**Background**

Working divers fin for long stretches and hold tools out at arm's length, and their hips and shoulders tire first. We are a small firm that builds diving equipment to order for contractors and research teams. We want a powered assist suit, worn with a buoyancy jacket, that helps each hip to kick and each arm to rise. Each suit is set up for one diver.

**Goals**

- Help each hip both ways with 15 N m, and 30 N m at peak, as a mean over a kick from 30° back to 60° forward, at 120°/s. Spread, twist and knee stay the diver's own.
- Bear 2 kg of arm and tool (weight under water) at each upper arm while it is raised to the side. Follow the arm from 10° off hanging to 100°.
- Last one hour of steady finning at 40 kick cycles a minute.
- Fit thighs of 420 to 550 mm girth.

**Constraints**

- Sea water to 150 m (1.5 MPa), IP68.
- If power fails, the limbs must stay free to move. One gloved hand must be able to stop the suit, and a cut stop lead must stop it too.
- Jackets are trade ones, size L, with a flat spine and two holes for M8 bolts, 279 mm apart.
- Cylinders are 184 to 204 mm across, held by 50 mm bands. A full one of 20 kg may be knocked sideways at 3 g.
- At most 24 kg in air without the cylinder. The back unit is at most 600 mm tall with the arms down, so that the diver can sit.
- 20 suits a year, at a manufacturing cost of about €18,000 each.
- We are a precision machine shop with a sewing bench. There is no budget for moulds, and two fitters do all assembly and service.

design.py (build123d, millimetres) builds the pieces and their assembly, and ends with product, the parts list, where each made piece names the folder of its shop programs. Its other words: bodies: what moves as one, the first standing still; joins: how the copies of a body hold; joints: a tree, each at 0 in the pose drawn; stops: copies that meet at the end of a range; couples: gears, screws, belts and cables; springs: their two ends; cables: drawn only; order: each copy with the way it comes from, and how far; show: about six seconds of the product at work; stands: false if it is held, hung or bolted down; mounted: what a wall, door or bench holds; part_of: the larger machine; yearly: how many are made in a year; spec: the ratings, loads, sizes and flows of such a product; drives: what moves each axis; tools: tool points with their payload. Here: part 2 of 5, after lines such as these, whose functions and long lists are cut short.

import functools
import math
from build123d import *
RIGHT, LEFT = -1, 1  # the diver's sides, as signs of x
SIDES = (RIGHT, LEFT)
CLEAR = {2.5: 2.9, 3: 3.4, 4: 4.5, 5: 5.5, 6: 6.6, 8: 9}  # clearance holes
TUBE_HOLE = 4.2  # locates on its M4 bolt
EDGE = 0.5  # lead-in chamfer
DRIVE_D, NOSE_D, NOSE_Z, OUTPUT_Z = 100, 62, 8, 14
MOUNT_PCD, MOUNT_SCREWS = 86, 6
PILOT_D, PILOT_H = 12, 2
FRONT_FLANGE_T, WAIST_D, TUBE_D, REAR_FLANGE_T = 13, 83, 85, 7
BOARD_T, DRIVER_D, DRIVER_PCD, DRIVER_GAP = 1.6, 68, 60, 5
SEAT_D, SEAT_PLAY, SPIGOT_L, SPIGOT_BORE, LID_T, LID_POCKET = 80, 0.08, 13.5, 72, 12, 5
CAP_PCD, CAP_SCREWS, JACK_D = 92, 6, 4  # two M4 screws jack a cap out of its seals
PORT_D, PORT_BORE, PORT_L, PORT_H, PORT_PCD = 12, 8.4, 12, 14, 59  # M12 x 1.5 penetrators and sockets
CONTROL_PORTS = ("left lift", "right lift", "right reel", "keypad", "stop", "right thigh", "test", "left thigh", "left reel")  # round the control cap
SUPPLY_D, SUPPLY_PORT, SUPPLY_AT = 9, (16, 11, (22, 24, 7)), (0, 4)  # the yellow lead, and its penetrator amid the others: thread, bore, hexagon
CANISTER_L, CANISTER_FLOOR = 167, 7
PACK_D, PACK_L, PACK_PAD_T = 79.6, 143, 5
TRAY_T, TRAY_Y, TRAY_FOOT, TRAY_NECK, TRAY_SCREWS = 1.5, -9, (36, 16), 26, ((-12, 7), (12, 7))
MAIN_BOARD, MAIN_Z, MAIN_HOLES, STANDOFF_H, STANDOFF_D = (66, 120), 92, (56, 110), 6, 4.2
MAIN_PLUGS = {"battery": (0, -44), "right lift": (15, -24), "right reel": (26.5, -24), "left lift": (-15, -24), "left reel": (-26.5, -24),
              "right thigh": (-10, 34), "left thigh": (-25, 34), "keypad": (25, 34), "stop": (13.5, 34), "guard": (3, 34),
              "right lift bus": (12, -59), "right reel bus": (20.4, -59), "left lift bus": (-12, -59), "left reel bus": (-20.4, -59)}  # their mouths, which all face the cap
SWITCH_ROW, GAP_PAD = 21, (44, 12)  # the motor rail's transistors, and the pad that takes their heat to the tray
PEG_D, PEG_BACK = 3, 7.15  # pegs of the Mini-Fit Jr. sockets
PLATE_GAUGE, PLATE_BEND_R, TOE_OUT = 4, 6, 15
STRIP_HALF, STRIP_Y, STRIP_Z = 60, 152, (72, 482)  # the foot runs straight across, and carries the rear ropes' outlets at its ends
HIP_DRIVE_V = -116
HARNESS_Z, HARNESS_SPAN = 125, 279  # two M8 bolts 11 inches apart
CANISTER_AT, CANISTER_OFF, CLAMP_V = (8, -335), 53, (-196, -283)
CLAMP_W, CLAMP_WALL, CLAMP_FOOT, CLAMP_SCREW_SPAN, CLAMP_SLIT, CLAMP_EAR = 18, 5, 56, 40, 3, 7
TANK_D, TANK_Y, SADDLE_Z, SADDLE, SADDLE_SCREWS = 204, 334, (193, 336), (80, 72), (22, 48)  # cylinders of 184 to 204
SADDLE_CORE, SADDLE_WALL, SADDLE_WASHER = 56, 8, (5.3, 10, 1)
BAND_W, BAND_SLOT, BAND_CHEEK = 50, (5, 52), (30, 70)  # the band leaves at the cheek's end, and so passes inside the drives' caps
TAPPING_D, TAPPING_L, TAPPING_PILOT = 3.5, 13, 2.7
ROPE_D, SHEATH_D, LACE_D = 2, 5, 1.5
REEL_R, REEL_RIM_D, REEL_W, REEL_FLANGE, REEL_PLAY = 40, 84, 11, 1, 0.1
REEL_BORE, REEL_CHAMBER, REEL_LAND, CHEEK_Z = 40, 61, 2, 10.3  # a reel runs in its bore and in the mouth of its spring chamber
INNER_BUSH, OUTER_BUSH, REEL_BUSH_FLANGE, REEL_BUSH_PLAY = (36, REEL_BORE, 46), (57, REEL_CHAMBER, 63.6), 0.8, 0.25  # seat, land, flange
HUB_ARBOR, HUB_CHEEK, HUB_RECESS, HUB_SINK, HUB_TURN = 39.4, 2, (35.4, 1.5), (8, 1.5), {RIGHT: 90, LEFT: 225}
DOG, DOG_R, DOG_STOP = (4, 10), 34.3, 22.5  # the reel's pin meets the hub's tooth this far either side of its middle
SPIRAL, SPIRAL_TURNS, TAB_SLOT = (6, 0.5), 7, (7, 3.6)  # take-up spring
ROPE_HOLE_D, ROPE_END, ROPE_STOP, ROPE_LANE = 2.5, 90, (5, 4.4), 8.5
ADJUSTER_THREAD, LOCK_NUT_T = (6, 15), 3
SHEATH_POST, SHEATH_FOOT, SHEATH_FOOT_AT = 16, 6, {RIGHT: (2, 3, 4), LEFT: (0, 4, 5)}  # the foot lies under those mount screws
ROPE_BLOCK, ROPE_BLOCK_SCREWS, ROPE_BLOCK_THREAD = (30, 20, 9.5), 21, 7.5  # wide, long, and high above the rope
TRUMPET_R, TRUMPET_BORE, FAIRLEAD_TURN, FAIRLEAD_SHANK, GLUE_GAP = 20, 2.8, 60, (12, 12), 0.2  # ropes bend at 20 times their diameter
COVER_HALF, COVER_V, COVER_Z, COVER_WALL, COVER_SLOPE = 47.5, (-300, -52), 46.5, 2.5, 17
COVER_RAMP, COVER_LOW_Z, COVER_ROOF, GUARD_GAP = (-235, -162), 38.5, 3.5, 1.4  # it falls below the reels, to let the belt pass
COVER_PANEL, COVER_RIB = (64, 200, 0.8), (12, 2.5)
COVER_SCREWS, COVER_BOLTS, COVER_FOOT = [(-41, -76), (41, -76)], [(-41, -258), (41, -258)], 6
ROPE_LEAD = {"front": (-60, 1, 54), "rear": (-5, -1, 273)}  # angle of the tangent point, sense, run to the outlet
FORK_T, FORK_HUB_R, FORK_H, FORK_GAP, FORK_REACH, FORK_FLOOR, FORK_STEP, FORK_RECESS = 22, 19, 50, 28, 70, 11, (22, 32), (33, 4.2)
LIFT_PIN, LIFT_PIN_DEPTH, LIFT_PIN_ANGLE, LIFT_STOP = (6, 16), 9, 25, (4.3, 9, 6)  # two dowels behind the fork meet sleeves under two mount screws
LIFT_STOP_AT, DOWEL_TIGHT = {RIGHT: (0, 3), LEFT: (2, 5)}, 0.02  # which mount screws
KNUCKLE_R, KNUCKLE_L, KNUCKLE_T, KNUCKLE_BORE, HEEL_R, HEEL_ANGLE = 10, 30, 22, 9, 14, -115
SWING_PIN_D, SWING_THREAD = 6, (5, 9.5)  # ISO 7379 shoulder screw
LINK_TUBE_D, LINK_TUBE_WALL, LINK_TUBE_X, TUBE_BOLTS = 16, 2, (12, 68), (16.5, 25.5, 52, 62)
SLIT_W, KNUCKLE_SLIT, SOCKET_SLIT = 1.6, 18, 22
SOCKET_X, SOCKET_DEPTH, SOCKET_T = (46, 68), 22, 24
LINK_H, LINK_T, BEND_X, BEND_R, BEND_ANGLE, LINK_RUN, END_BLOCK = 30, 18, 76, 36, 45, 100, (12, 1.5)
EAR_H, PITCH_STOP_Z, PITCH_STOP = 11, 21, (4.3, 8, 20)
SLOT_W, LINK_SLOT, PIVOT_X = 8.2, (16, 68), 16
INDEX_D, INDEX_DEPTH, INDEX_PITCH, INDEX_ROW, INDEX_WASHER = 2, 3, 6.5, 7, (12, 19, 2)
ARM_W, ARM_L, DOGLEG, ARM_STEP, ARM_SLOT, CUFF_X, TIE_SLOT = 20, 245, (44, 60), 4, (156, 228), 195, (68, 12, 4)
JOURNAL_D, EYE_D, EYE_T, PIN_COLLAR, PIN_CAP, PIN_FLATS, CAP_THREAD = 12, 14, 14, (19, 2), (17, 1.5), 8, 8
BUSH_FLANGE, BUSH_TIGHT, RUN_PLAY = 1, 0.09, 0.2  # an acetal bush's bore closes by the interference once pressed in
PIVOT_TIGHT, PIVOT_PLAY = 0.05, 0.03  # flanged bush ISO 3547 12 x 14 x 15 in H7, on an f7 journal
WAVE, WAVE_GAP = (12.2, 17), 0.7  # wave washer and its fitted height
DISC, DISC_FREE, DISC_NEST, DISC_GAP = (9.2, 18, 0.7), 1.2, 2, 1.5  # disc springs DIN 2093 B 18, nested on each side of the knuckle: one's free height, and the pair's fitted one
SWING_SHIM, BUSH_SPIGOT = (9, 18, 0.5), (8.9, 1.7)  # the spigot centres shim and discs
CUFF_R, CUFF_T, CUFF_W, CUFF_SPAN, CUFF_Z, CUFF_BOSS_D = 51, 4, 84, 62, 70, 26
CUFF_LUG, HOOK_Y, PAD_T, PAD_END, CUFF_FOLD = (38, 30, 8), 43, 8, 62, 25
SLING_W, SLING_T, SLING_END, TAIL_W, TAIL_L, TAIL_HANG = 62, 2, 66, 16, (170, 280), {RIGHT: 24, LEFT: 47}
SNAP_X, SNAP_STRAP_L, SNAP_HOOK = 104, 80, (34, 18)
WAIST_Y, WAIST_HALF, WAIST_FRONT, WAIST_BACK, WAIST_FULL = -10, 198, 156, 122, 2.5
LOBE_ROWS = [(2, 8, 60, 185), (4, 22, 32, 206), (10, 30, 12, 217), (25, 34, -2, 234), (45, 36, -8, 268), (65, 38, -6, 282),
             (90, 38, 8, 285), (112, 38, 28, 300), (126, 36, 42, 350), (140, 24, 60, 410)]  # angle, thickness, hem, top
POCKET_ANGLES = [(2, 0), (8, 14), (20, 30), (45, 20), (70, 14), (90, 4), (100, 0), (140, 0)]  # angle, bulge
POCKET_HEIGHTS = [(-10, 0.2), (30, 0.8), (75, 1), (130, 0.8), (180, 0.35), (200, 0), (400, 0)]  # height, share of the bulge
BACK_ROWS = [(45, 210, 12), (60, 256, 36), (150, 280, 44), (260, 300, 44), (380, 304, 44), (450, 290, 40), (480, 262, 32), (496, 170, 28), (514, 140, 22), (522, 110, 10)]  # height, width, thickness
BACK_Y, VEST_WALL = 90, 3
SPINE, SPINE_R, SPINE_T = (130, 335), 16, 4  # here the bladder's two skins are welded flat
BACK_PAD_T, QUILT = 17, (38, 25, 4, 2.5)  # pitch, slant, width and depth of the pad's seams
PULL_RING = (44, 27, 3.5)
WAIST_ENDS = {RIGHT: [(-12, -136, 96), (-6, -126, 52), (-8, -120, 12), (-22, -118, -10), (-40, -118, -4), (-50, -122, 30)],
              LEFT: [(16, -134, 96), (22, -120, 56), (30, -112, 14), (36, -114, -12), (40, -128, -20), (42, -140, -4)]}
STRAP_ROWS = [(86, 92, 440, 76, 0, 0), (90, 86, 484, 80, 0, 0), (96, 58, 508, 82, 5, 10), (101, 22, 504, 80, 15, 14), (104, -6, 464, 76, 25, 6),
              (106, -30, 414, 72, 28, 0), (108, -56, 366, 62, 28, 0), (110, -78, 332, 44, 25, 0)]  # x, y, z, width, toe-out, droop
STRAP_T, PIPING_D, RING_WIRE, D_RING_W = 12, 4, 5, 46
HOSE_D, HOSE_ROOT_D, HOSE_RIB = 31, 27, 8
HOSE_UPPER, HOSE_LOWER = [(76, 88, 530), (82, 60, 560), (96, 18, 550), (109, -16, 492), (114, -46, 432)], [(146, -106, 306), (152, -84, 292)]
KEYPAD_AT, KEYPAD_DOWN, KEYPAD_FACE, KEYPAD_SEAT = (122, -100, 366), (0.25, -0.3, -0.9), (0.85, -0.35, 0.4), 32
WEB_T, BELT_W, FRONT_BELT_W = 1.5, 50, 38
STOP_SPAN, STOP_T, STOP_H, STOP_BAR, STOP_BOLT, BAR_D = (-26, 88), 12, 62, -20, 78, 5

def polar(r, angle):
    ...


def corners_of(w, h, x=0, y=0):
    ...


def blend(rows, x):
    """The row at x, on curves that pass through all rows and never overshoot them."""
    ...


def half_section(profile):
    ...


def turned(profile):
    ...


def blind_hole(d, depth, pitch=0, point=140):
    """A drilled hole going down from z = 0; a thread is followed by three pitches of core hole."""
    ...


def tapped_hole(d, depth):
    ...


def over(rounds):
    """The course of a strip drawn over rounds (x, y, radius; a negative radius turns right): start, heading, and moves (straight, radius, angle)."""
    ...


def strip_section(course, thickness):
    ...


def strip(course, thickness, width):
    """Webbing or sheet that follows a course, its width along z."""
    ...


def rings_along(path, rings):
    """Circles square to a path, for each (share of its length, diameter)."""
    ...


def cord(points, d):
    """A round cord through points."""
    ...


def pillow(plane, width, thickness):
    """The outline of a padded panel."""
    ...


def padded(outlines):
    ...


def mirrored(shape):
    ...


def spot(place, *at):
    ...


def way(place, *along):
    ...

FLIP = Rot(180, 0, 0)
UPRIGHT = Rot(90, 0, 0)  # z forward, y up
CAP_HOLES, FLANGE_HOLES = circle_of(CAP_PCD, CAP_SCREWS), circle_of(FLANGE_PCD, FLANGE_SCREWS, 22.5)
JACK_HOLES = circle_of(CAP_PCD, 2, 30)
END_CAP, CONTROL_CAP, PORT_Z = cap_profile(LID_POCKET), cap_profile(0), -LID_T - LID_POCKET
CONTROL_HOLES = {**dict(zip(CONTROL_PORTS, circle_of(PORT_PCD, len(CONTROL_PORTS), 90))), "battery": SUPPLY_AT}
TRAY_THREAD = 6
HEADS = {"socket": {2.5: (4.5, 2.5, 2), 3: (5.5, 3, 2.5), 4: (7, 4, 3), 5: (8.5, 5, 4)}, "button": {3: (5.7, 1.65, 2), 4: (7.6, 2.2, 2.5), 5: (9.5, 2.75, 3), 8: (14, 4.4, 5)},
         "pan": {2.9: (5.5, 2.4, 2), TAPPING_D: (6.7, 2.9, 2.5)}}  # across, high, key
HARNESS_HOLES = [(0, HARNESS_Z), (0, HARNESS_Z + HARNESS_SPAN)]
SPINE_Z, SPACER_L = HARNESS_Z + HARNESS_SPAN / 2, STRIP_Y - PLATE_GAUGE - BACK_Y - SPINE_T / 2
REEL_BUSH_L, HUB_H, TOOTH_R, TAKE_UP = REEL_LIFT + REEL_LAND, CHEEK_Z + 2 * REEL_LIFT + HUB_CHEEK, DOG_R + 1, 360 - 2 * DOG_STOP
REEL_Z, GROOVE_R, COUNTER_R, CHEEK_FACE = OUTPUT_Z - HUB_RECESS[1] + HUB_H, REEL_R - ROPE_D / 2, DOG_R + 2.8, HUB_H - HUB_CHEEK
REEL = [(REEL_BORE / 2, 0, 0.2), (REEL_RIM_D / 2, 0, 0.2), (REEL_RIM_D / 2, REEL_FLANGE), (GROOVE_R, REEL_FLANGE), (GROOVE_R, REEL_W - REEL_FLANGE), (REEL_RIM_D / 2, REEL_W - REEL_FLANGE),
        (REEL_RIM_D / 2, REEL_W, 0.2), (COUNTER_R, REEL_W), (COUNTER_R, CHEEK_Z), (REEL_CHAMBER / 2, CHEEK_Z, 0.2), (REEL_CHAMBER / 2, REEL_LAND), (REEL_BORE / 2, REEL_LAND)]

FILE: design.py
REEL_HUB = [(PILOT_D / 2, 0), (INNER_BUSH[0] / 2, 0, 0.3), (INNER_BUSH[0] / 2, REEL_BUSH_L), (HUB_ARBOR / 2, REEL_BUSH_L), (HUB_ARBOR / 2, CHEEK_FACE - REEL_BUSH_L),
            (OUTER_BUSH[0] / 2, CHEEK_FACE - REEL_BUSH_L, 0.3), (OUTER_BUSH[0] / 2, CHEEK_FACE), (TOOTH_R, CHEEK_FACE), (TOOTH_R, HUB_H),
            (HUB_RECESS[0] / 2, HUB_H), (HUB_RECESS[0] / 2, HUB_H - HUB_RECESS[1]), (PILOT_D / 2, HUB_H - HUB_RECESS[1], 0.3)]
ROPE_START = REEL_FLANGE + ROPE_HOLE_D / 2 + 0.05
ROPE_POCKETS = {side: Rot(0, 0, side * ROPE_END) * Pos(DOG_R, 0, ROPE_START) for side in SIDES}  # one for each hand of winding; x is outward


def make_reel():
    """Its groove holds two dead turns and 340 of stroke in one layer."""
    with BuildPart() as part:
        revolve(half_section(REEL), Axis.Z)
        with BuildSketch():
            with Locations((-REEL_CHAMBER / 2, 0)):
                SlotOverall(*TAB_SLOT)
        extrude(amount=REEL_W, mode=Mode.SUBTRACT)
        with Locations((DOG_R, 0)):
            Hole((DOG[0] - DOWEL_TIGHT) / 2)
        with Locations(*ROPE_POCKETS.values()):
            Hole(ROPE_STOP[0] / 2)
            Cylinder(ROPE_HOLE_D / 2, REEL_R - DOG_R, rotation=(0, 90, 0), align=(Align.CENTER, Align.CENTER, Align.MIN), mode=Mode.SUBTRACT)
    return part.part


def make_reel_hub():
    """Half of the hub: two bush seats with the spring's arbor between them, and a cheek with one tooth."""
    flank = DOG_STOP + math.degrees(REEL_PLAY / DOG_R)
    with BuildPart() as part:
        revolve(half_section(REEL_HUB), Axis.Z)
        with BuildSketch():
            SlotArc(Edge.make_circle(DOG_R, start_angle=flank, end_angle=360 - flank), DOG[0] + 2 * REEL_PLAY)
            with Locations((-REEL_BORE / 2, 0)):
                SlotOverall(*TAB_SLOT)
        extrude(amount=HUB_H, mode=Mode.SUBTRACT)
        with Locations(*[(x, y, HUB_H - HUB_RECESS[1]) for x, y in FLANGE_HOLES]):
            CounterBoreHole(CLEAR[4] / 2, HUB_SINK[0] / 2, HUB_SINK[1])
    return part.part


def reel_bush(size):
    """Pressed on, it grows by its interference; with the reel's coat that leaves 0.12 of play."""
    seat, land, flange = (size[0] - BUSH_TIGHT) / 2, (size[1] - REEL_BUSH_PLAY) / 2, size[2] / 2
    return [(seat, 0), (flange, 0), (flange, REEL_BUSH_FLANGE), (land, REEL_BUSH_FLANGE), (land, REEL_BUSH_L, 0.2), (seat, REEL_BUSH_L)]


def make_inner_reel_bush():
    return turned(reel_bush(INNER_BUSH))


def make_outer_reel_bush():
    return turned(reel_bush(OUTER_BUSH))


SPIRAL_RADII, TAB_OFF = (REEL_BORE / 2 + 0.4, REEL_CHAMBER / 2 - 0.4), (TAB_SLOT[1] - SPIRAL[1]) / 2
SPIRAL_TABS = [Rot(0, 0, 180) * Pos(SPIRAL_RADII[0] - 1, TAB_OFF, 0), Rot(0, 0, 180 + DOG_STOP) * Pos(SPIRAL_RADII[1] + 1, -TAB_OFF, 0)]


def make_take_up_spring():
    """Its tabs hook into the slots of hub and reel; as fitted it is wound three turns tighter than free."""
    first, last = (math.degrees(TAB_OFF / r) for r in SPIRAL_RADII)
    count, sweep_angle = 8 * SPIRAL_TURNS, 360 * SPIRAL_TURNS + DOG_STOP - first - last
    flanks = [[polar(SPIRAL_RADII[0] + (SPIRAL_RADII[1] - SPIRAL_RADII[0]) * k / count + side * SPIRAL[1] / 2, 180 + first + sweep_angle * k / count) for k in range(count + 1)] for side in (-1, 1)]
    with BuildPart() as part:
        with BuildSketch():
            with BuildLine():
                for flank in flanks:
                    for k in range(0, count, 2):
                        ThreePointArc(*flank[k:k + 3])
                for end in (0, -1):
                    Line(flanks[0][end], flanks[1][end])
            make_face()
            with Locations(*SPIRAL_TABS):
                Rectangle(2.2, SPIRAL[1])
        extrude(amount=SPIRAL[0] / 2, both=True)
    return part.part


def make_rope_stop():
    """A barrel swaged across the rope's end."""
    with BuildPart() as part:
        Cylinder(ROPE_STOP[0] / 2 - 0.05, ROPE_STOP[1])
        Cylinder(ROPE_D / 2 + 0.05, ROPE_STOP[0], rotation=(0, 90, 0), mode=Mode.SUBTRACT)
    return part.part


def rope_line(rope, run=0, side=LEFT):
    """On a wing: z along the rope, that far from where it leaves the reel."""
    angle, sense, _ = ROPE_LEAD[rope]
    (u, v), (du, dv) = polar(REEL_R, angle), polar(sense, angle + 90)
    return Location(Plane((side * u, v + HIP_DRIVE_V, REEL_Z + sense * ROPE_LANE), x_dir=(0, 0, 1), z_dir=(side * du, dv, 0))) * Pos(0, 0, run)


FRONT_LANE, REAR_LANE = (REEL_Z - PLATE_GAUGE + sense * ROPE_LANE for _, sense, _ in ROPE_LEAD.values())  # above the plate
ROPE_BLOCK_HOLES = [(-REAR_LANE, k * ROPE_BLOCK_SCREWS / 2, -ROPE_BLOCK[1] / 2) for k in (-1, 1)]
SHEATH_TURN, SHEATH_RUN = ROPE_LEAD["front"][0] + 90, ROPE_LEAD["front"][2]
SHEATH_HOLES = [polar(MOUNT_PCD / 2, -k * 360 / MOUNT_SCREWS) for k in range(3)]


def sheath_foot(room=0):
    """About the reel's axis, with x along the front rope."""
    heel, edge, toe = SHEATH_HOLES[2][0] - 6.5 - room, REEL_R + SHEATH_POST / 2 + room, 7 + room
    with BuildSketch() as outline:
        Polygon((heel, -edge), (SHEATH_RUN + room, -edge), (SHEATH_RUN + room, SHEATH_POST / 2 - REEL_R + 4), (MOUNT_PCD / 2 + toe, toe), (NOSE_D / 4, toe), (heel, -NOSE_D / 3), align=None)
        fillet(outline.vertices(), 4)
        Circle(NOSE_D / 2 + 2 - room, mode=Mode.SUBTRACT)
    return outline.sketch


def make_left_sheath_block():
    """Takes the front sheath's thrust straight into the back plate and the drive."""
    with BuildPart() as part:
        extrude(sheath_foot(), SHEATH_FOOT)
        with BuildSketch():
            with Locations((SHEATH_RUN - SHEATH_POST / 2, -REEL_R)):
                RectangleRounded(SHEATH_POST, SHEATH_POST, 4)
        extrude(amount=FRONT_LANE + SHEATH_POST / 2)
        with Locations(*SHEATH_HOLES):
            Hole(CLEAR[4] / 2)
        with Locations(Pos(SHEATH_RUN, -REEL_R, FRONT_LANE) * Rot(0, 90, 0)):
            Hole(ADJUSTER_THREAD[0] / 2, SHEATH_POST)
    return part.part


def make_right_sheath_block():
    return mirrored(make_left_sheath_block())


def make_fairlead_block():
    """Holds the rear rope's trumpet at the wing's foot, so low that the rope passes under the bladder; x is up from the plate."""
    half, length, top = ROPE_BLOCK[0] / 2, ROPE_BLOCK[1], ROPE_BLOCK[2]
    with BuildPart() as part:
        with BuildSketch():
            Polygon((-REAR_LANE, -half), (0, -half), (top, top - half), (top, half - top), (0, half), (-REAR_LANE, half), align=None)
        extrude(amount=-length)
        Hole((FAIRLEAD_SHANK[0] + GLUE_GAP) / 2, FAIRLEAD_SHANK[1] + 1)
        Hole(ROPE_D)
        with Locations(*[Pos(*hole) * Rot(0, -90, 0) for hole in ROPE_BLOCK_HOLES]):
            add(tapped_hole(4, ROPE_BLOCK_THREAD), mode=Mode.SUBTRACT)
    return part.part


def cover_body(inset):
    low, top, front, foot = COVER_V[0] + inset, COVER_V[1] - 1.5 * inset, COVER_Z - inset, COVER_LOW_Z - inset
    with BuildPart() as body:
        with BuildSketch(Plane.YZ):
            Polygon((low, PLATE_GAUGE - inset), (top, PLATE_GAUGE - inset), (top, front - COVER_SLOPE), (top - COVER_SLOPE, front), (COVER_RAMP[1], front), (COVER_RAMP[0], foot),
                    (low + 8, foot), (low, foot - 8), align=None)
        extrude(amount=COVER_HALF - inset, both=True)
        fillet([e for e in body.edges() if abs(e.center().X) > COVER_HALF - inset - 0.1 and e.center().Z > PLATE_GAUGE], 4 - inset)
    return body.part


@functools.cache
def make_left_reel_cover():
    """Guards the reels and keeps the ropes in their grooves; it floods, and carries no load. Its roof stands 2.3 clear of the hub."""
    guard_z, guard_r = OUTPUT_Z - 0.5, REEL_RIM_D / 2 + GUARD_GAP
    with BuildPart() as panel:
        with BuildSketch(Plane.XY.offset(COVER_Z)):
            with Locations((-4, COVER_V[1] - COVER_SLOPE - 14)):
                RectangleRounded(*COVER_PANEL[:2], 4, align=(Align.CENTER, Align.MAX))
            with Locations((COVER_RIB[0], 0)):
                Rectangle(COVER_RIB[1], -2 * COVER_V[0], mode=Mode.SUBTRACT)
        extrude(amount=-COVER_SLOPE)
        with Locations((0, 0, -COVER_PANEL[2])):
            add(cover_body(0), mode=Mode.SUBTRACT)
    with BuildPart() as part:
        add(cover_body(0))
        add(cover_body(COVER_WALL), mode=Mode.SUBTRACT)
        with Locations((0, HIP_DRIVE_V, guard_z)):
            Cylinder(COVER_HALF - 1.5, COVER_Z - 1.5 - guard_z, align=(Align.CENTER, Align.CENTER, Align.MIN))
            Cylinder(guard_r, COVER_Z - COVER_ROOF - guard_z, align=(Align.CENTER, Align.CENTER, Align.MIN), mode=Mode.SUBTRACT)
        with Locations(*[(u, v, PLATE_GAUGE) for u, v in COVER_SCREWS]):
            Cylinder(5, TAPPING_L + 3, align=(Align.CENTER, Align.CENTER, Align.MIN))
            Hole(TAPPING_PILOT / 2, TAPPING_L)
        with Locations(*[(u, v, PLATE_GAUGE) for u, v in COVER_BOLTS]):  # bolted from the front, since the canister lies behind
            Cylinder(6, COVER_LOW_Z - COVER_WALL - PLATE_GAUGE, align=(Align.CENTER, Align.CENTER, Align.MIN))
        with Locations(*[(u, v, COVER_LOW_Z) for u, v in COVER_BOLTS]):
            CounterBoreHole(CLEAR[4] / 2, 8.5 / 2, COVER_LOW_Z - PLATE_GAUGE - COVER_FOOT)
        for rope, (_, _, run) in ROPE_LEAD.items():  # slots that go down over the ropes
            with Locations(rope_line(rope) * Pos(2 * ROPE_D, 0, 0)):
                Box(COVER_Z, 2.5 * ROPE_D, run, align=(Align.MAX, Align.CENTER, Align.MIN), mode=Mode.SUBTRACT)
        extrude(Pos(0, HIP_DRIVE_V, 0) * Rot(0, 0, SHEATH_TURN) * sheath_foot(1), PLATE_GAUGE + SHEATH_FOOT + 1, mode=Mode.SUBTRACT)
        add(panel.part, mode=Mode.SUBTRACT)
        with Locations(Pos(22, COVER_V[1], COVER_Z - COVER_SLOPE) * Rot(-45, 0, 0) * Pos(0, -12, 19.2) * Rot(90, 0, 0)):
            Cylinder(20, 2 * COVER_SLOPE, mode=Mode.SUBTRACT)  # scallop in the slope
        with Locations((-26, COVER_V[0], 16)):
            Box(14, 4 * COVER_WALL, 5, mode=Mode.SUBTRACT)  # drain
    return part.part


def make_right_reel_cover():
    return mirrored(make_left_reel_cover())


def make_adjuster():
    """M6 barrel with a socket for the sheath."""
    d, length = ADJUSTER_THREAD
    return turned([(1.4, -length), (d / 2, -length, EDGE), (d / 2, 0), (5.5, 0), (5.5, 4), (4.2, 4), (4.2, 14, EDGE), (SHEATH_D / 2 + 0.1, 14), (SHEATH_D / 2 + 0.1, 4), (1.4, 4)])


def flare(angle, off=0):
    """The point (r, z) of a trumpet's wall at which the rope has turned so far; off moves it into the wall."""
    inward, along = polar(TRUMPET_R - off, angle)
    return TRUMPET_BORE / 2 + TRUMPET_R - inward, along


def trumpet(turn, outside):
    """Polished ceramic, with its throat on z = 0; outside is the half section from the throat round to the mouth."""
    with BuildPart() as part:
        with BuildSketch(Plane.XZ):
            with BuildLine():
                Polyline(flare(0), *outside, flare(turn))
                ThreePointArc(flare(turn), flare(turn / 2), flare(0))
            make_face()
        revolve(axis=Axis.Z)
    return part.part


def make_fairlead():
    """The rear rope turns over it toward the thigh."""
    r, length = FAIRLEAD_SHANK[0] / 2, FAIRLEAD_SHANK[1]
    return trumpet(FAIRLEAD_TURN, [(TRUMPET_BORE / 2 + EDGE, -length), (r, -length), (r, 0), (r + 1, 0), (r + 1, 8), flare(FAIRLEAD_TURN, 2)])


CANISTER = [(SEAT_D / 2, 0, 1), (DRIVE_D / 2, 0, EDGE), (DRIVE_D / 2, REAR_FLANGE_T), (TUBE_D / 2, REAR_FLANGE_T), (TUBE_D / 2, CANISTER_L, 2), (0, CANISTER_L),
            (0, CANISTER_L - CANISTER_FLOOR), (SEAT_D / 2, CANISTER_L - CANISTER_FLOOR)]


def make_canister():
    with BuildPart() as part:
        revolve(half_section(CANISTER), Axis.Z)
        with Locations(*CAP_HOLES):
            Hole(3 / 2, REAR_FLANGE_T)
    return part.part


def make_control_cap():
    with BuildPart() as part:
        revolve(half_section(CONTROL_CAP), Axis.Z)
        with Locations(*CAP_HOLES):
            Hole(CLEAR[3] / 2)
        with Locations(*JACK_HOLES):
            Hole(JACK_D / 2)
        with Locations(*[CONTROL_HOLES[name] for name in CONTROL_PORTS]):
            Hole(PORT_D / 2)
        with Locations(SUPPLY_AT):
            Hole(SUPPLY_PORT[0] / 2)
        with Locations(*TRAY_SCREWS):
            add(tapped_hole(3, TRAY_THREAD), mode=Mode.SUBTRACT)
    return part.part


CLAMP_SCREW_Y = TUBE_D / 2 + CLAMP_WALL + 5


def make_canister_clamp():
    """A slit collar on a foot; the foot points to -y."""
    with BuildPart() as part:
        with BuildSketch():
            Circle(TUBE_D / 2 + CLAMP_WALL)
            with Locations((0, -CANISTER_OFF)):
                RectangleRounded(CLAMP_FOOT, 28, 2, align=(Align.CENTER, Align.MIN))
            with Locations((0, CLAMP_SCREW_Y - 3)):
                RectangleRounded(CLAMP_SLIT + 2 * CLAMP_EAR, 18, 2)
            Circle(TUBE_D / 2, mode=Mode.SUBTRACT)
            Rectangle(CLAMP_SLIT, TUBE_D, align=(Align.CENTER, Align.MIN), mode=Mode.SUBTRACT)
        extrude(amount=CLAMP_W / 2, both=True)
        with Locations(Pos(0, CLAMP_SCREW_Y, 0) * Rot(0, 90, 0)):
            Hole(CLEAR[4] / 2, 2 * CLAMP_EAR)
        with Locations(*[Pos(k * CLAMP_SCREW_SPAN / 2, -CANISTER_OFF, 0) * UPRIGHT for k in (-1, 1)]):
            Hole(TAPPING_PILOT / 2, TAPPING_L - 2)
    return part.part


SADDLE_REACH = TANK_Y - STRIP_Y
CRADLE_Y = SADDLE_REACH - TANK_D / 2


def make_tank_saddle():
    """Stands the cylinder off the plate, clear of the drives. The band runs outside its unbroken walls, and presses it onto the plate."""
    with BuildPart() as part:
        with BuildSketch():
            RectangleRounded(SADDLE[0], CRADLE_Y + 10, 3, align=(Align.CENTER, Align.MIN))
            with Locations((0, SADDLE_REACH)):
                Circle(TANK_D / 2, mode=Mode.SUBTRACT)
            with Locations((0, CRADLE_Y / 2)):
                RectangleRounded(SADDLE_CORE - 2 * SADDLE_WALL, CRADLE_Y - 2 * SADDLE_WALL, 3.5, mode=Mode.SUBTRACT)
        extrude(amount=SADDLE[1] / 2, both=True)
        with BuildSketch():  # the band's ways
            with Locations(*[(side * (SADDLE_CORE + SADDLE[0]) / 2, 0) for side in SIDES]):
                Rectangle(SADDLE[0], 2 * SADDLE_REACH)
            with Locations(*[(side * (SADDLE[0] - SADDLE_WALL) / 2, sum(BAND_CHEEK) / 2) for side in SIDES]):
                SlotOverall(BAND_CHEEK[1] - BAND_CHEEK[0], SADDLE_WALL, rotation=90, mode=Mode.SUBTRACT)
        extrude(amount=BAND_SLOT[1] / 2, both=True, mode=Mode.SUBTRACT)
        with Locations(*[Pos(x, 0, z) * UPRIGHT for x, z in corners_of(*SADDLE_SCREWS)]):
            Hole(CLEAR[5] / 2, SADDLE_WALL)
    return part.part


def make_tank_band():
    """Passes through the back plate and over its face."""
    front, back = -PLATE_GAUGE - HEADS["button"][5][1], CRADLE_Y + 4.2
    with BuildPart() as part:
        with BuildSketch():
            with Locations((0, (front + back) / 2)):
                RectangleRounded(SADDLE_CORE + 2 * WEB_T, back - front + 2 * WEB_T, 2)
                RectangleRounded(SADDLE_CORE, back - front, 0.5, mode=Mode.SUBTRACT)
        extrude(amount=BAND_W / 2, both=True)
        with BuildSketch(Plane.XZ.offset(-back - 1)):  # cam buckle
            RectangleRounded(SADDLE_CORE - 2, BAND_W + 8, 6)
        extrude(amount=-9)
    return part.part


def make_battery():
    """Two layers of twelve cells and their protection board, in a foam sleeve. It stays sealed in: the socket in its cap is main switch and charging port."""
    return turned([(0, 0), (PACK_D / 2, 0, 1), (PACK_D / 2, PACK_L, 1), (0, PACK_L)])


def make_battery_pad():
    """Squeezed by 30%, it holds the pack against the cap's spigot."""
    with BuildPart() as part:
        Cylinder(PACK_D / 2, PACK_PAD_T, align=(Align.CENTER, Align.CENTER, Align.MIN))
    return part.part


TRAY_TOP = MAIN_Z + MAIN_BOARD[1] / 2
TRAY_COURSE = over([(TRAY_FOOT[1], TRAY_T / 2, 0), (TRAY_Y + 1.5 * TRAY_T, 2 * TRAY_T, -1.5 * TRAY_T), (TRAY_Y, TRAY_TOP, 0)])
TRAY_WAY_D, TRAY_GROMMET = 13, (16, 3)  # for the yellow lead, and the collar of its grommet


def make_board_tray():
    with BuildPart() as part:
        extrude(Plane.YZ * strip_section(TRAY_COURSE, TRAY_T), MAIN_BOARD[0] / 2, both=True)
        with Locations(*[(side * (TRAY_FOOT[0] + MAIN_BOARD[0]) / 2, 0, 0) for side in SIDES]):
            Box(MAIN_BOARD[0], MAIN_BOARD[0], 2 * TRAY_NECK, mode=Mode.SUBTRACT)
        with Locations(*TRAY_SCREWS):
            Hole(CLEAR[3] / 2, 2 * TRAY_T)
        with Locations(SUPPLY_AT):
            Hole(TRAY_WAY_D / 2, 2 * TRAY_T)
        with Locations(*[Pos(x, TRAY_Y, z) * UPRIGHT for x, z in corners_of(*MAIN_HOLES, y=MAIN_Z)]):
            Hole(STANDOFF_D / 2, TRAY_T)
    return part.part


def make_tray_grommet():
    bore, neck, collar, top = SUPPLY_D / 2, TRAY_WAY_D / 2 + 0.1, TRAY_GROMMET[0] / 2, TRAY_T + TRAY_GROMMET[1]
    return turned([(bore, 0), (neck, 0, 0.3), (neck, TRAY_T), (collar, TRAY_T), (collar, top, 1), (bore, top)])


def make_gap_pad():
    with BuildPart() as part:
        Box(*GAP_PAD, STANDOFF_H, align=(Align.CENTER, Align.CENTER, Align.MAX))
    return part.part


def plain_board(size, holes, d):
    with BuildPart() as part:
        with BuildSketch():
            RectangleRounded(*size, 3)
            with Locations(*corners_of(*holes)):
                Circle(d / 2, mode=Mode.SUBTRACT)
        extrude(amount=BOARD_T)
    return part.part

def make_main_board():
    with BuildPart() as part:
        add(plain_board(MAIN_BOARD, MAIN_HOLES, 3.2))
        with Locations(*[(x, y + PEG_BACK) for name, (x, y) in MAIN_PLUGS.items() if name.endswith(("lift", "reel"))]):
            Hole(PEG_D / 2)
    return part.part


# Shoulder linkage
LIFT_PINS = [polar(MOUNT_PCD / 2, k * LIFT_PIN_ANGLE) for k in (-1, 1)]


def fork_outline():
    flank = [(0, FORK_HUB_R), (FORK_STEP[0], FORK_HUB_R), (FORK_STEP[1], FORK_H / 2), (FORK_REACH + FORK_T / 2, FORK_H / 2)]
    with BuildSketch() as outline:
        Polygon(*[(x, -y) for x, y in flank], *flank[::-1], align=None)
        fillet([v for v in outline.vertices() if 1 < v.X < FORK_REACH], 8)
        Circle(FORK_HUB_R)
        with Locations((FORK_REACH - FORK_FLOOR, 0)):
            Rectangle(40, FORK_GAP, align=(Align.MIN, Align.CENTER), mode=Mode.SUBTRACT)
    return outline.sketch


def make_fork():
    with BuildPart() as part:
        extrude(fork_outline(), FORK_T)
        with BuildSketch(Plane.XZ):
            with Locations((FORK_REACH + FORK_T / 2, FORK_T / 2)):
                SlotOverall(2 * FORK_REACH + FORK_T, FORK_T, align=(Align.MAX, Align.CENTER))
        extrude(amount=FORK_H, both=True, mode=Mode.INTERSECT)
        with Locations((0, 0, FORK_T)):
            Hole(FORK_RECESS[0] / 2, FORK_RECESS[1])
        with Locations(*FLANGE_HOLES):
            Hole(CLEAR[4] / 2)
        with Locations(*[Pos(x, y, 0) * FLIP for x, y in LIFT_PINS]):
            add(blind_hole(LIFT_PIN[0] - DOWEL_TIGHT, LIFT_PIN_DEPTH + 1.2), mode=Mode.SUBTRACT)
        Hole(PILOT_D / 2, PILOT_H + 1)
        with Locations(Pos(FORK_REACH, 0, FORK_T / 2) * UPRIGHT):
            Hole(SWING_PIN_D / 2)
    return part.part


KNUCKLE_H = FORK_GAP - 2 * (BUSH_FLANGE + SWING_SHIM[2] + DISC_GAP)


def make_knuckle():
    """Slit, so that two through bolts of 3 kN squeeze the tube and hold 24 N m without play. Its flank and its heel meet the fork's floor at the ends of the swing."""
    with BuildPart() as part:
        with BuildSketch():
            Circle(KNUCKLE_R)
            Polygon((0, -KNUCKLE_R), (KNUCKLE_L, -KNUCKLE_T / 2), (KNUCKLE_L, KNUCKLE_T / 2), (0, KNUCKLE_R), align=None)
            Polygon(polar(KNUCKLE_R, HEEL_ANGLE - 44), polar(HEEL_R, HEEL_ANGLE), (KNUCKLE_L / 2, -KNUCKLE_R), (0, 0), align=None)
        extrude(amount=KNUCKLE_H / 2, both=True)
        Hole(KNUCKLE_BORE / 2)
        with Locations(Pos(KNUCKLE_L, 0, 0) * Rot(0, 90, 0)):
            add(blind_hole(LINK_TUBE_D, KNUCKLE_SLIT + 1), mode=Mode.SUBTRACT)
        with Locations((KNUCKLE_L, 0)):
            Box(2 * KNUCKLE_SLIT, 2 * KNUCKLE_T, SLIT_W, mode=Mode.SUBTRACT)
        with Locations(*[(x, 0) for x in TUBE_BOLTS[:2]]):
            Hole(TUBE_HOLE / 2)
    return part.part


SWING_BORE_R, SWING_SEAT_R = (SWING_PIN_D + RUN_PLAY) / 2, (KNUCKLE_BORE + BUSH_TIGHT) / 2
SWING_BUSH = [(SWING_BORE_R, BUSH_FLANGE + BUSH_SPIGOT[1]), (BUSH_SPIGOT[0] / 2, BUSH_FLANGE + BUSH_SPIGOT[1]), (BUSH_SPIGOT[0] / 2, BUSH_FLANGE), (DISC[1] / 2, BUSH_FLANGE), (DISC[1] / 2, 0),
              (SWING_SEAT_R, 0), (SWING_SEAT_R, -8, 0.3), (SWING_BORE_R, -8)]
PIVOT_BUSH = [(JOURNAL_D / 2, -BUSH_FLANGE), (ARM_W / 2, -BUSH_FLANGE), (ARM_W / 2, 0), ((EYE_D + PIVOT_TIGHT) / 2, 0), ((EYE_D + PIVOT_TIGHT) / 2, EYE_T, 0.3), (JOURNAL_D / 2, EYE_T)]
LINK_FACE = -BUSH_FLANGE - PIN_COLLAR[1]  # the slotted link's faces, from the eye
LINK_BACK = LINK_FACE - LINK_T
NUT_Z = LINK_BACK - INDEX_WASHER[2]
PIN_THREAD = (LINK_BACK + 3, NUT_Z - 9)
PIN_END, JOURNAL_R = EYE_T + WAVE_GAP, (JOURNAL_D - PIVOT_PLAY) / 2
PIVOT_PIN = [(0, PIN_THREAD[1]), (3, PIN_THREAD[1], 0.7), (3, PIN_THREAD[0]), (JOURNAL_R, PIN_THREAD[0], EDGE), (JOURNAL_R, LINK_FACE), (PIN_COLLAR[0] / 2, LINK_FACE),
             (PIN_COLLAR[0] / 2, -BUSH_FLANGE), (JOURNAL_R, -BUSH_FLANGE), (JOURNAL_R, PIN_END, EDGE), (0, PIN_END)]


def make_swing_bush():
    return turned(SWING_BUSH)


def make_disc_spring():
    """The pair's rim lies on the shim, so that the fork's prong rides up its cone as the knuckle is pressed in; drawn free, and so into the prong."""
    bore, outside, thick = DISC
    return turned([(bore / 2, DISC_FREE - thick), (outside / 2, 0), (outside / 2, thick), (bore / 2, DISC_FREE)])


def make_pivot_bush():
    """Bronze-backed PTFE, good for 140 MPa; the drive's peak moment puts 47 on its edges."""
    return turned(PIVOT_BUSH)


def make_pivot_pin():
    """Its flats slide in the slot. The nut draws its collar against the link, which so takes the drive's whole moment."""
    with BuildPart() as part:
        revolve(half_section(PIVOT_PIN), Axis.Z)
        with Locations(*[(0, k * (PIN_FLATS + JOURNAL_D) / 2, LINK_FACE) for k in (-1, 1)]):
            Box(JOURNAL_D, JOURNAL_D, LINK_T, align=(Align.CENTER, Align.CENTER, Align.MAX), mode=Mode.SUBTRACT)
        with Locations((0, 0, PIN_END)):
            add(tapped_hole(4, CAP_THREAD), mode=Mode.SUBTRACT)
    return part.part


def make_pin_cap():
    with BuildPart() as part:
        with BuildSketch():
            Circle(PIN_CAP[0] / 2)
            Circle(CLEAR[4] / 2, mode=Mode.SUBTRACT)
        extrude(amount=PIN_CAP[1])
    return part.part


LINK_TUBE = [(LINK_TUBE_D / 2 - LINK_TUBE_WALL, LINK_TUBE_X[0]), (LINK_TUBE_D / 2 - 0.02, LINK_TUBE_X[0], EDGE), (LINK_TUBE_D / 2 - 0.02, LINK_TUBE_X[1], EDGE), (LINK_TUBE_D / 2 - LINK_TUBE_WALL, LINK_TUBE_X[1])]


def make_link_tube():
    with BuildPart() as part:
        revolve(half_section(LINK_TUBE), Axis.Z)
        with Locations(*[Pos(0, 0, z) * Rot(0, 90, 0) for z in TUBE_BOLTS]):
            Hole(TUBE_HOLE / 2)
    return part.part


RUN = Pos(BEND_X, BEND_R, 0) * Rot(0, 0, BEND_ANGLE) * Pos(0, -BEND_R, 0)  # the curved link's straight run, from the swing axis
SOCKET = RUN.inverse()


def index_holes(slot):
    return [(slot[0] + k * INDEX_PITCH, row) for k in range(round((slot[1] - slot[0]) / INDEX_PITCH) + 1) for row in (-INDEX_ROW, INDEX_ROW)]


END_HALF, PITCH_STOP_X = LINK_T / 2 + END_BLOCK[1], LINK_RUN - END_BLOCK[0] / 2


def make_curved_link(side):
    """Carries the pitch axis round the back of the shoulder; the slot sets the diver's width. The socket is slit, so that its bolts clamp the tube."""
    half, block = LINK_T / 2, LINK_RUN - END_BLOCK[0]
    socket = lambda k: [spot(SOCKET, x, k * t / 2) for x, t in ((SOCKET_X[0], SOCKET_T), (SOCKET_X[1], SOCKET_T), (BEND_X, LINK_T))]
    with BuildPart() as part:
        with BuildSketch():
            with BuildLine():
                Polyline(*socket(1)[::-1], *socket(-1))
                for k in (-1, 1):
                    RadiusArc(socket(k)[2], (0, k * half), k * half - BEND_R)
                    FilletPolyline((0, k * half), (block - 5, k * half), (block - 2, k * END_HALF), (PITCH_STOP_X, k * END_HALF), radius=6)
                Line((PITCH_STOP_X, -END_HALF), (PITCH_STOP_X, END_HALF))
            make_face()
        extrude(amount=LINK_H / 2, both=True)
        with BuildSketch(Plane.XY.offset(side * LINK_H / 2)):  # end block, which rises to an ear for the stop
            with Locations((PITCH_STOP_X, 0)):
                RectangleRounded(END_BLOCK[0], 2 * END_HALF, 2)
        extrude(amount=-side * (LINK_H + EAR_H))
        with BuildSketch(Plane.XZ):
            with Locations((sum(LINK_SLOT) / 2, 0)):
                SlotOverall(LINK_SLOT[1] - LINK_SLOT[0] + JOURNAL_D + 4, SLOT_W)
            with Locations(*index_holes(LINK_SLOT)):
                Circle(INDEX_D / 2)
            with Locations((PITCH_STOP_X, -side * PITCH_STOP_Z)):
                Circle(4 / 2)
        extrude(amount=LINK_T, both=True, mode=Mode.SUBTRACT)
        with Locations(SOCKET * Pos(SOCKET_X[0], 0, 0)):
            Box(2 * SOCKET_SLIT, 2 * SOCKET_T, SLIT_W, mode=Mode.SUBTRACT)
            add(blind_hole(LINK_TUBE_D, SOCKET_DEPTH + 1, point=118), rotation=(0, -90, 0), mode=Mode.SUBTRACT)
        with Locations(*[SOCKET * Pos(x, 0, 0) for x in TUBE_BOLTS[2:]]):
            Hole(TUBE_HOLE / 2)
    return part.part


ARM_FACE = ARM_STEP + LINK_T


def make_arm_link():
    """Steps toward the arm, and so swings forward inside the curved link as far as the stop on its ear: 95 degrees or more at every width."""
    with BuildPart() as part:
        with BuildSketch(Plane.XZ) as flank:
            Polygon((-ARM_W / 2, 0), (DOGLEG[0] + 4, 0), (DOGLEG[1], ARM_STEP), (ARM_L, ARM_STEP), (ARM_L, ARM_FACE), (DOGLEG[1] - 4, ARM_FACE),
                    (DOGLEG[0], EYE_T), (-ARM_W / 2, EYE_T), align=None)
            fillet([v for v in flank.vertices() if 0 < v.X < ARM_L], 8)
        extrude(amount=ARM_W / 2, both=True)
        with BuildSketch():
            with Locations((-ARM_W / 2, 0)):
                SlotOverall(ARM_L + ARM_W / 2, ARM_W, align=(Align.MIN, Align.CENTER))
        extrude(amount=2 * LINK_T, both=True, mode=Mode.INTERSECT)
        with BuildSketch():
            Circle(EYE_D / 2)
            with Locations((sum(ARM_SLOT) / 2, 0)):
                SlotOverall(ARM_SLOT[1] - ARM_SLOT[0] + JOURNAL_D + 4, SLOT_W)
            with Locations((TIE_SLOT[0] + TIE_SLOT[1] / 2, 0)):
                SlotOverall(TIE_SLOT[1], TIE_SLOT[2] + 2.4)
        extrude(amount=2 * LINK_T, both=True, mode=Mode.SUBTRACT)
        with Locations(*[Pos(x, y, ARM_STEP) * FLIP for x, y in index_holes(ARM_SLOT)]):
            add(blind_hole(INDEX_D, INDEX_DEPTH), mode=Mode.SUBTRACT)
    return part.part


def make_index_washer():
    """Its two studs drop into the index holes."""
    with BuildPart() as part:
        with BuildSketch():
            RectangleRounded(INDEX_WASHER[0], INDEX_WASHER[1], 4)
            Circle(CLEAR[6] / 2, mode=Mode.SUBTRACT)
        extrude(amount=-INDEX_WASHER[2])
        with BuildSketch():
            with Locations((0, -INDEX_ROW), (0, INDEX_ROW)):
                Circle(INDEX_D / 2 - 0.1)
        extrude(amount=INDEX_DEPTH - 1)
    return part.part


CUFF_AXIS = Pos(0, 0, CUFF_Z) * UPRIGHT  # z along the arm, y away from the link
CUFF_END = CUFF_AXIS * Rot(0, 0, CUFF_SPAN) * Pos(0, -CUFF_R - CUFF_T / 2, 0)  # x runs on past the shell's lower end


def make_cuff_shell():
    middle = CUFF_R + CUFF_T / 2
    with BuildPart() as part:
        with BuildSketch():
            Circle(CUFF_BOSS_D / 2)
            with Locations(Rot(0, 0, CUFF_LUG[1])):  # rib to the lug
                Rectangle(CUFF_LUG[0], CUFF_LUG[2] - 2, align=(Align.MIN, Align.CENTER))
        extrude(amount=CUFF_Z / 2)
        with Locations((*polar(*CUFF_LUG[:2]), LINK_FACE - 6)):  # meets the link's flanks
            Cylinder(CUFF_LUG[2] / 2, CUFF_R, align=(Align.CENTER, Align.CENTER, Align.MIN))
        with Locations(CUFF_AXIS):
            Cylinder(middle, CUFF_W, mode=Mode.SUBTRACT)
        with BuildSketch(Plane(CUFF_AXIS)):
            SlotArc(Edge.make_circle(middle, start_angle=270 - CUFF_SPAN, end_angle=270 + CUFF_SPAN), CUFF_T)
        extrude(amount=CUFF_W / 2, both=True)
        with BuildSketch(Plane(CUFF_END * Pos(0, -CUFF_T / 2, 0) * Rot(-90, 0, 0))):  # ears for the hooks
            with Locations(*[(5, k * HOOK_Y) for k in (-1, 1)]):
                RectangleRounded(22, 20, 5)
            with Locations(*[(9, k * HOOK_Y) for k in (-1, 1)]):
                Circle(4.3, mode=Mode.SUBTRACT)
        extrude(amount=CUFF_T - 0.4)
        with Locations((0, 0, CUFF_Z - CUFF_R + 4)):
            CounterBoreHole(EYE_D / 2, PIN_CAP[0] / 2 + 1, CUFF_Z - CUFF_R + 4 - EYE_T)
        with Locations(*[CUFF_AXIS * Rot(0, 0, a) * Pos(0, -middle, 0) for a in (-CUFF_SPAN + 8, CUFF_SPAN - 8)]):
            Box(2, 2 * CUFF_T, SLING_W - 12, mode=Mode.SUBTRACT)  # for the stitches between sling and pad
    return part.part


SLING_R = CUFF_R + CUFF_T + SLING_T / 2
PAD_R = CUFF_R - PAD_T / 2
FOLD_AT = polar(CUFF_FOLD + 0.2, -96 - CUFF_SPAN)  # empty, pad and sling fold flat where they leave the shell
SLING_BEND, SLING_FLAT = SLING_R - CUFF_FOLD, FOLD_AT[1] + SLING_R - CUFF_FOLD
PAD_COURSE = over([(*polar(math.hypot(PAD_R, 2), CUFF_SPAN - 90), 0), (0, 0, -PAD_R), (*FOLD_AT, CUFF_FOLD - PAD_R), (PAD_END, FOLD_AT[1] + PAD_R - CUFF_FOLD, 0)])
SLING_COURSE = over([(*polar(math.hypot(SLING_R, 3), -125), 0), (0, 0, -SLING_R), (*FOLD_AT, -SLING_BEND), (SLING_END, FOLD_AT[1], -SLING_BEND), (*polar(SLING_R + 0.3, -46), 0)])


def make_cuff_pad():
    return strip(PAD_COURSE, PAD_T, CUFF_W)


def make_cuff_sling():
    return strip(SLING_COURSE, SLING_T, SLING_W)


HOOK_L, TAIL_BAR_X, SPLIT_RING = 44, 41, (11, 1.6)  # radius and wire


def make_split_ring():
    with BuildPart() as part:
        with Locations((SPLIT_RING[0] - 1.5, 0, 0)):
            Torus(SPLIT_RING[0], SPLIT_RING[1] / 2, rotation=(90, 0, 0))
    return part.part


def make_release_buckle():
    """Hangs along x on its ring; the bar at its foot takes the tail."""
    with BuildPart() as part:
        with BuildSketch():
            with Locations((HOOK_L, 0)):
                RectangleRounded(27, TAIL_W + 8, 4, align=(Align.MAX, Align.CENTER))
            with Locations((HOOK_L - 6, 0)):
                Rectangle(12, TAIL_W + 1, mode=Mode.SUBTRACT)
            with Locations((2 * SPLIT_RING[0] - 0.6, 0)):
                Circle(2, mode=Mode.SUBTRACT)
        extrude(amount=2, both=True)
        with Locations((TAIL_BAR_X, 0, 0)):
            Cylinder(BAR_D / 2, TAIL_W + 3, rotation=(90, 0, 0))
    return part.part


def make_pull_tab():
    with BuildPart() as part:
        with BuildSketch(Plane.XY.offset(-2)):
            with Locations((HOOK_L - 20, 0)):
                RectangleRounded(11, 14, 2, align=(Align.MIN, Align.CENTER))
        extrude(amount=-WEB_T)
    return part.part


SNAP_AT = CUFF_AXIS * Pos(SNAP_X, SLING_FLAT + SLING_T / 2 + WEB_T + BAR_D / 2 - 0.2, 0) * FLIP  # on the bar that its strap loops


def make_snap_hook():
    """Clips the idle cuff to a D-ring; drawn shut."""
    with BuildPart() as part:
        with BuildSketch(Plane.XZ):
            with Locations((-3, 0)):
                RectangleRounded(14, TAIL_W + 8, 3, align=(Align.MIN, Align.CENTER))
            Rectangle(13, TAIL_W + 1, mode=Mode.SUBTRACT)
            with Locations((9 + SNAP_HOOK[0] / 2, 0)):
                SlotOverall(*SNAP_HOOK)
                SlotOverall(*(size - 8 for size in SNAP_HOOK), mode=Mode.SUBTRACT)
        extrude(amount=2, both=True)
        Cylinder(BAR_D / 2, TAIL_W + 3)
    return part.part


def tail_course(length):
    return looped([(length, BAR_BEND, 0), (0, 0, BAR_BEND)], 1.5 * TAIL_W)


def make_cuff_tail(length):
    return strip(tail_course(length), WEB_T, TAIL_W)


# Vest: a trade buoyancy jacket, drawn in the torso's frame
def waist_radius(angle):
    ahead, aside = polar(1, angle)
    return ((abs(aside) / WAIST_HALF) ** WAIST_FULL + (abs(ahead) / (WAIST_FRONT if ahead > 0 else WAIST_BACK)) ** WAIST_FULL) ** (-1 / WAIST_FULL)


def lobe_point(angle, z, lift=0, inside=False, side=LEFT):
    """A point on a side lobe: the pocket bulges and creases, the hem and the armhole draw in."""
    thick, hem, top = blend(LOBE_ROWS, angle)
    share = blend(POCKET_HEIGHTS, z)[0]
    bulge = blend(POCKET_ANGLES, angle)[0] * share * (1 + 0.1 * math.sin(z / 15 + angle / 9))
    middle = waist_radius(angle) - thick / 2 - 20 * max(0, 1 - z / 60) ** 2 - 14 * max(0, z / 100 - 2.4) ** 2
    round_off = math.sqrt(max(0, round(1 - (2 * (z - hem) / (top - hem) - 1) ** 10, 9)))
    ahead, aside = polar(middle + round_off * (-thick / 2 if inside else thick / 2 + bulge) + lift, angle)
    return Vector(side * aside, WAIST_Y - ahead, z)


def lobe_outline(angle, wall=0):
    """A section of the lobe, or of the room inside its wall."""
    _, hem, top = blend(LOBE_ROWS, angle)
    hem, top = hem + 3 * wall, top - 3 * wall
    heights = [hem + (top - hem) * (1 - math.cos(n * math.pi / 14)) / 2 for n in range(15)]
    outer, inner = [lobe_point(angle, z, -wall) for z in heights], [lobe_point(angle, z, wall, True) for z in heights]
    for end in (0, -1):
        outer[end] = inner[end] = (outer[end] + inner[end]) / 2
    return Wire([Edge.make_spline(points, parameters=list(range(15))) for points in (outer, inner)])


@functools.cache
def make_left_lobe():
    """Pocket and side of the bladder."""
    angles = [LOBE_ROWS[0][0] + (LOBE_ROWS[-1][0] - LOBE_ROWS[0][0]) * (k / 32) ** 1.3 for k in range(33)]
    with BuildPart() as part:
        add(padded([lobe_outline(angle) for angle in angles]))
        add(padded([lobe_outline(angle, VEST_WALL) for angle in angles[3:-1]]), mode=Mode.SUBTRACT)
    return part.part


def make_right_lobe():
    return mirrored(make_left_lobe())


def make_vest_back():
    """The bladder runs round a flat spine, which has a steel grommet for each harness bolt; those are drawn as plain holes"""
    heights = [BACK_ROWS[0][0] + (BACK_ROWS[-1][0] - BACK_ROWS[0][0]) * (1 - math.cos(k * math.pi / 20)) / 2 for k in range(21)]
    spine = Plane.XZ.shift_origin((0, 0, SPINE_Z)).offset(-BACK_Y)
    with BuildPart() as air:
        add(padded([pillow(Plane((0, BACK_Y, z)), *[size - 2 * VEST_WALL for size in blend(BACK_ROWS, z)]) for z in heights[2:-2]]))
        with BuildSketch(spine):
            RectangleRounded(*(size + 2 * VEST_WALL for size in SPINE), SPINE_R + VEST_WALL)
        extrude(amount=BACK_Y, both=True, mode=Mode.SUBTRACT)
    with BuildPart() as part:
        add(padded([pillow(Plane((0, BACK_Y, z)), *blend(BACK_ROWS, z)) for z in heights]))
        add(air.part, mode=Mode.SUBTRACT)
        for way_out in (-1, 1):
            with BuildSketch(spine.offset(way_out * SPINE_T / 2)):
                RectangleRounded(*SPINE, SPINE_R)
            extrude(amount=way_out * BACK_Y, mode=Mode.SUBTRACT)
        with Locations(*[Pos(x, BACK_Y, z) * UPRIGHT for x, z in HARNESS_HOLES]):
            Hole(CLEAR[8] / 2, SPINE_T)
        add(ELBOW * turned(HOSE_ELBOW), mode=Mode.SUBTRACT)
    return part.part


def make_back_pad():
    """Fills the spine, over the harness plate and the bolts' heads, and stands 7 proud of the bladder; quilted in chevrons."""
    pitch, slant, wide, deep = QUILT
    with BuildPart() as part:
        with BuildSketch():
            RectangleRounded(*(size - 2 for size in SPINE), SPINE_R)
        extrude(amount=BACK_PAD_T)
        fillet(part.faces().sort_by(Axis.Z)[-1].edges(), 5)
        with BuildSketch(Plane.XY.offset(BACK_PAD_T)):
            with Locations(*[Pos(0, k * pitch) * Rot(0, 0, 90 + side * (90 - slant)) for k in range(-4, 4) for side in SIDES]):
                Rectangle(SPINE[0], wide, align=(Align.MIN, Align.CENTER))
            with Locations(*[(0, k * pitch) for k in range(-4, 4)]):
                Circle(wide)
        extrude(amount=-deep, mode=Mode.SUBTRACT)
        with Locations(*[(0, k * HARNESS_SPAN / 2) for k in (-1, 1)]):
            Hole(HEADS["button"][8][0] / 2 + 1, HEADS["button"][8][1] + 1)
    return part.part


def strap_plane(k, side=LEFT):
    """On a shoulder strap at row k: x across it, y along it toward the buckle, z into the shoulder."""
    rows = [(n, *row) for n, row in enumerate(STRAP_ROWS)]
    x, y, z, _, toe, droop = blend(rows, k)
    along = (Vector(blend(rows, k + 0.2)[:3]) - Vector(blend(rows, k - 0.2)[:3])).normalized()
    along, across = Vector(side * along.X, along.Y, along.Z), Vector(math.cos(math.radians(toe)), side * math.sin(math.radians(toe)), -side * math.sin(math.radians(droop)))
    return Plane((side * x, y, z), x_dir=across - along * across.dot(along), z_dir=across.cross(along))


def strap_width(k):
    return blend([(n, row[3]) for n, row in enumerate(STRAP_ROWS)], k)[0]


@functools.cache
def make_left_shoulder_strap():
    steps = [k / 4 for k in range(4 * len(STRAP_ROWS) - 3)]
    return padded([pillow(Plane(Location(strap_plane(k)) * UPRIGHT), strap_width(k), STRAP_T) for k in steps])


def make_right_shoulder_strap():
    return mirrored(make_left_shoulder_strap())


def on_strap(k, side, lift=0):
    """z out of the strap's face, y up it."""
    return Location(strap_plane(k, side)) * FLIP * Pos(0, 0, STRAP_T / 2 + lift)


def make_strap_piping():
    return cord([(-31, 0, -0.8), (-16, 0, 0.4), (16, 0, 0.4), (31, 0, -0.8)], PIPING_D)


def make_strap_binding(side, edge):
    return cord([spot(on_strap(k / 2, side), edge * (strap_width(k / 2) / 2 - 2), 0, -3) for k in range(5 if (side, edge) == (LEFT, -1) else 2, 2 * len(STRAP_ROWS) - 2)], 7)


def make_d_ring():
    half = D_RING_W / 2
    with BuildPart() as part:
        with BuildLine() as path:
            FilletPolyline((-half, -14), (-half, 0), (half, 0), (half, -14), radius=5)
            ThreePointArc((half, -14), (0, -14 - half), (-half, -14))
        with BuildSketch(Plane((-half, -14, 0), z_dir=(0, 1, 0))):
            Circle(RING_WIRE / 2)
        sweep(path=path.wire())
    return part.part


def make_ring_keeper():
    """The webbing loop that holds a D-ring."""
    with BuildPart() as part:
        with BuildSketch(Plane.YZ):
            with Locations((4, 0)):
                SlotOverall(16, RING_WIRE + 2 * WEB_T)
            Circle(RING_WIRE / 2, mode=Mode.SUBTRACT)
        extrude(amount=D_RING_W / 2 - 6, both=True)
    return part.part


def make_strap_buckle():
    with BuildPart() as part:
        with BuildSketch():
            with Locations((0, -22)):
                RectangleRounded(50, 62, 8)
            with Locations((-26, -14), (26, -14)):
                Ellipse(7, 10, mode=Mode.SUBTRACT)
            with Locations((0, -33), (0, -43)):
                Rectangle(39, 4.5, mode=Mode.SUBTRACT)
        extrude(amount=9)
        chamfer(part.faces().sort_by(Axis.Z)[-1].outer_wire().edges(), 1.5)
    return part.part


def ribbon(points, normals, width):
    """Webbing through points, its face toward the normals."""
    along = [(b - a).normalized() for a, b in zip(points[:1] + points[:-1], points[1:] + points[-1:])]
    return padded([(Plane(p, x_dir=t.cross(n), z_dir=t) * Face.make_rect(width, WEB_T)).outer_wire() for p, n, t in zip(points, normals, along)])


TAIL_ANGLE = 52  # where the shoulder strap meets the lobe and its free end hangs


def make_left_lower_strap():
    buckle, out = on_strap(len(STRAP_ROWS) - 1, LEFT), Vector(polar(1, TAIL_ANGLE - 100))
    return ribbon([*[spot(buckle, 0, y, -4.7) for y in (-36, -52, -58)], lobe_point(TAIL_ANGLE - 4, 255, -2)], [*[way(buckle, 0, 0, 1)] * 3, out], FRONT_BELT_W)


def make_left_strap_tail():
    return ribbon([lobe_point(TAIL_ANGLE, z, 3.4 if z == 180 else 1.2) for z in range(195, 100, -15)], [Vector(polar(1, TAIL_ANGLE - 98))] * 7, FRONT_BELT_W)


def make_pull_ring():
    """Hangs on a shoulder strap's tail."""
    width, height, bar = PULL_RING
    with BuildPart() as part:
        with BuildSketch():
            for inset, mode in ((0, Mode.ADD), (bar, Mode.SUBTRACT)):
                with BuildSketch(mode=mode) as outline:
                    with Locations((0, -inset)):
                        Rectangle(width - 2 * inset, height - 2 * inset, align=(Align.CENTER, Align.MAX))
                    fillet(outline.vertices().group_by(Axis.Y)[0], 16 - inset)
        extrude(amount=bar / 2, both=True)
    return part.part


def make_waist_end(side):
    guide = Edge.make_spline([Vector(p) for p in WAIST_ENDS[side]])
    steps = [k / 16 for k in range(17)]
    across = Vector(1, 0, 0.2) if side == LEFT else Vector(1, -2, 0)
    return ribbon([guide @ t for t in steps], [(guide % t).cross(across).normalized() for t in steps], FRONT_BELT_W)


LOBE_LINES = {"Pocket piping": [(9, 72), (25, 80), (45, 92), (65, 112), (84, 150)], "Upper piping": [(60, 267), (73, 263), (86, 259)],
              "Pocket seam": [(92, 165), (91, 100), (86, 48), (66, 30), (40, 30), (16, 40), (7, 75), (6, 130), (9, 180), (30, 176), (60, 178), (84, 182)]}


def make_lobe_line(name):
    """Piping and bound seams of the left lobe."""
    guide = Edge.make_spline([Vector(3 * angle, z) for angle, z in LOBE_LINES[name]])
    count = round(guide.length / 30) + 1
    return cord([lobe_point(p.X / 3, p.Y, 0.6) for p in (guide @ (k / count) for k in range(count + 1))], PIPING_D)


KEYPAD_ACROSS = Vector(KEYPAD_FACE).cross(Vector(KEYPAD_DOWN))
KEYPAD_GRIP = Location(Plane(KEYPAD_AT, x_dir=KEYPAD_ACROSS, z_dir=Vector(KEYPAD_DOWN).cross(KEYPAD_ACROSS)))  # on the hose, z through the keypad's face
HOSE_PATH = Edge.make_spline([*map(Vector, HOSE_UPPER), *[spot(KEYPAD_GRIP, 0, k * KEYPAD_SEAT, 0) for k in (1, 0, -1)], *map(Vector, HOSE_LOWER)])
ELBOW = Location(Plane(HOSE_PATH @ 0, z_dir=HOSE_PATH % 0))
HOSE_ELBOW = [(0, -26), (26, -26), (26, -12, 2), (18, -12), (18, 0, 2), (0, 0)]


def make_inflator_hose():
    """Corrugated, 25 bore; drawn solid"""
    ribs = round(HOSE_PATH.length / HOSE_RIB)
    return padded(rings_along(HOSE_PATH, [((k // 3 + (0, 0.25, 0.75)[k % 3]) / ribs, HOSE_D if k % 3 else HOSE_ROOT_D) for k in range(3 * ribs + 1)]))


def make_hose_elbow():
    """With the shoulder dump valve, whose ring nut is fluted."""
    with BuildPart() as part:
        revolve(half_section(HOSE_ELBOW), Axis.Z)
        with PolarLocations(28, 12):
            Hole(4.5, 21)
    return part.part


def make_inflator():
    with BuildPart() as part:
        revolve(half_section([(0, 0), (16, 0, 1), (16, 14), (14, 18), (14, 62, 3), (0, 62)]), Axis.Z)
        with Locations(Pos(14, 0, 40) * Rot(0, 90, 0)):
            Cylinder(9, 16)
    return part.part


def make_hose_retainer():
    """The flap on the left strap that the hose passes under."""
    hump = HOSE_D / 2 + 1.5
    return strip(over([(-46, 0.5, 0), (-30, 8, 7.5), (0, HOSE_D / 2 + 2, -hump), (30, 8, 7.5), (46, 0.5, 0)]), 2.5, 34)
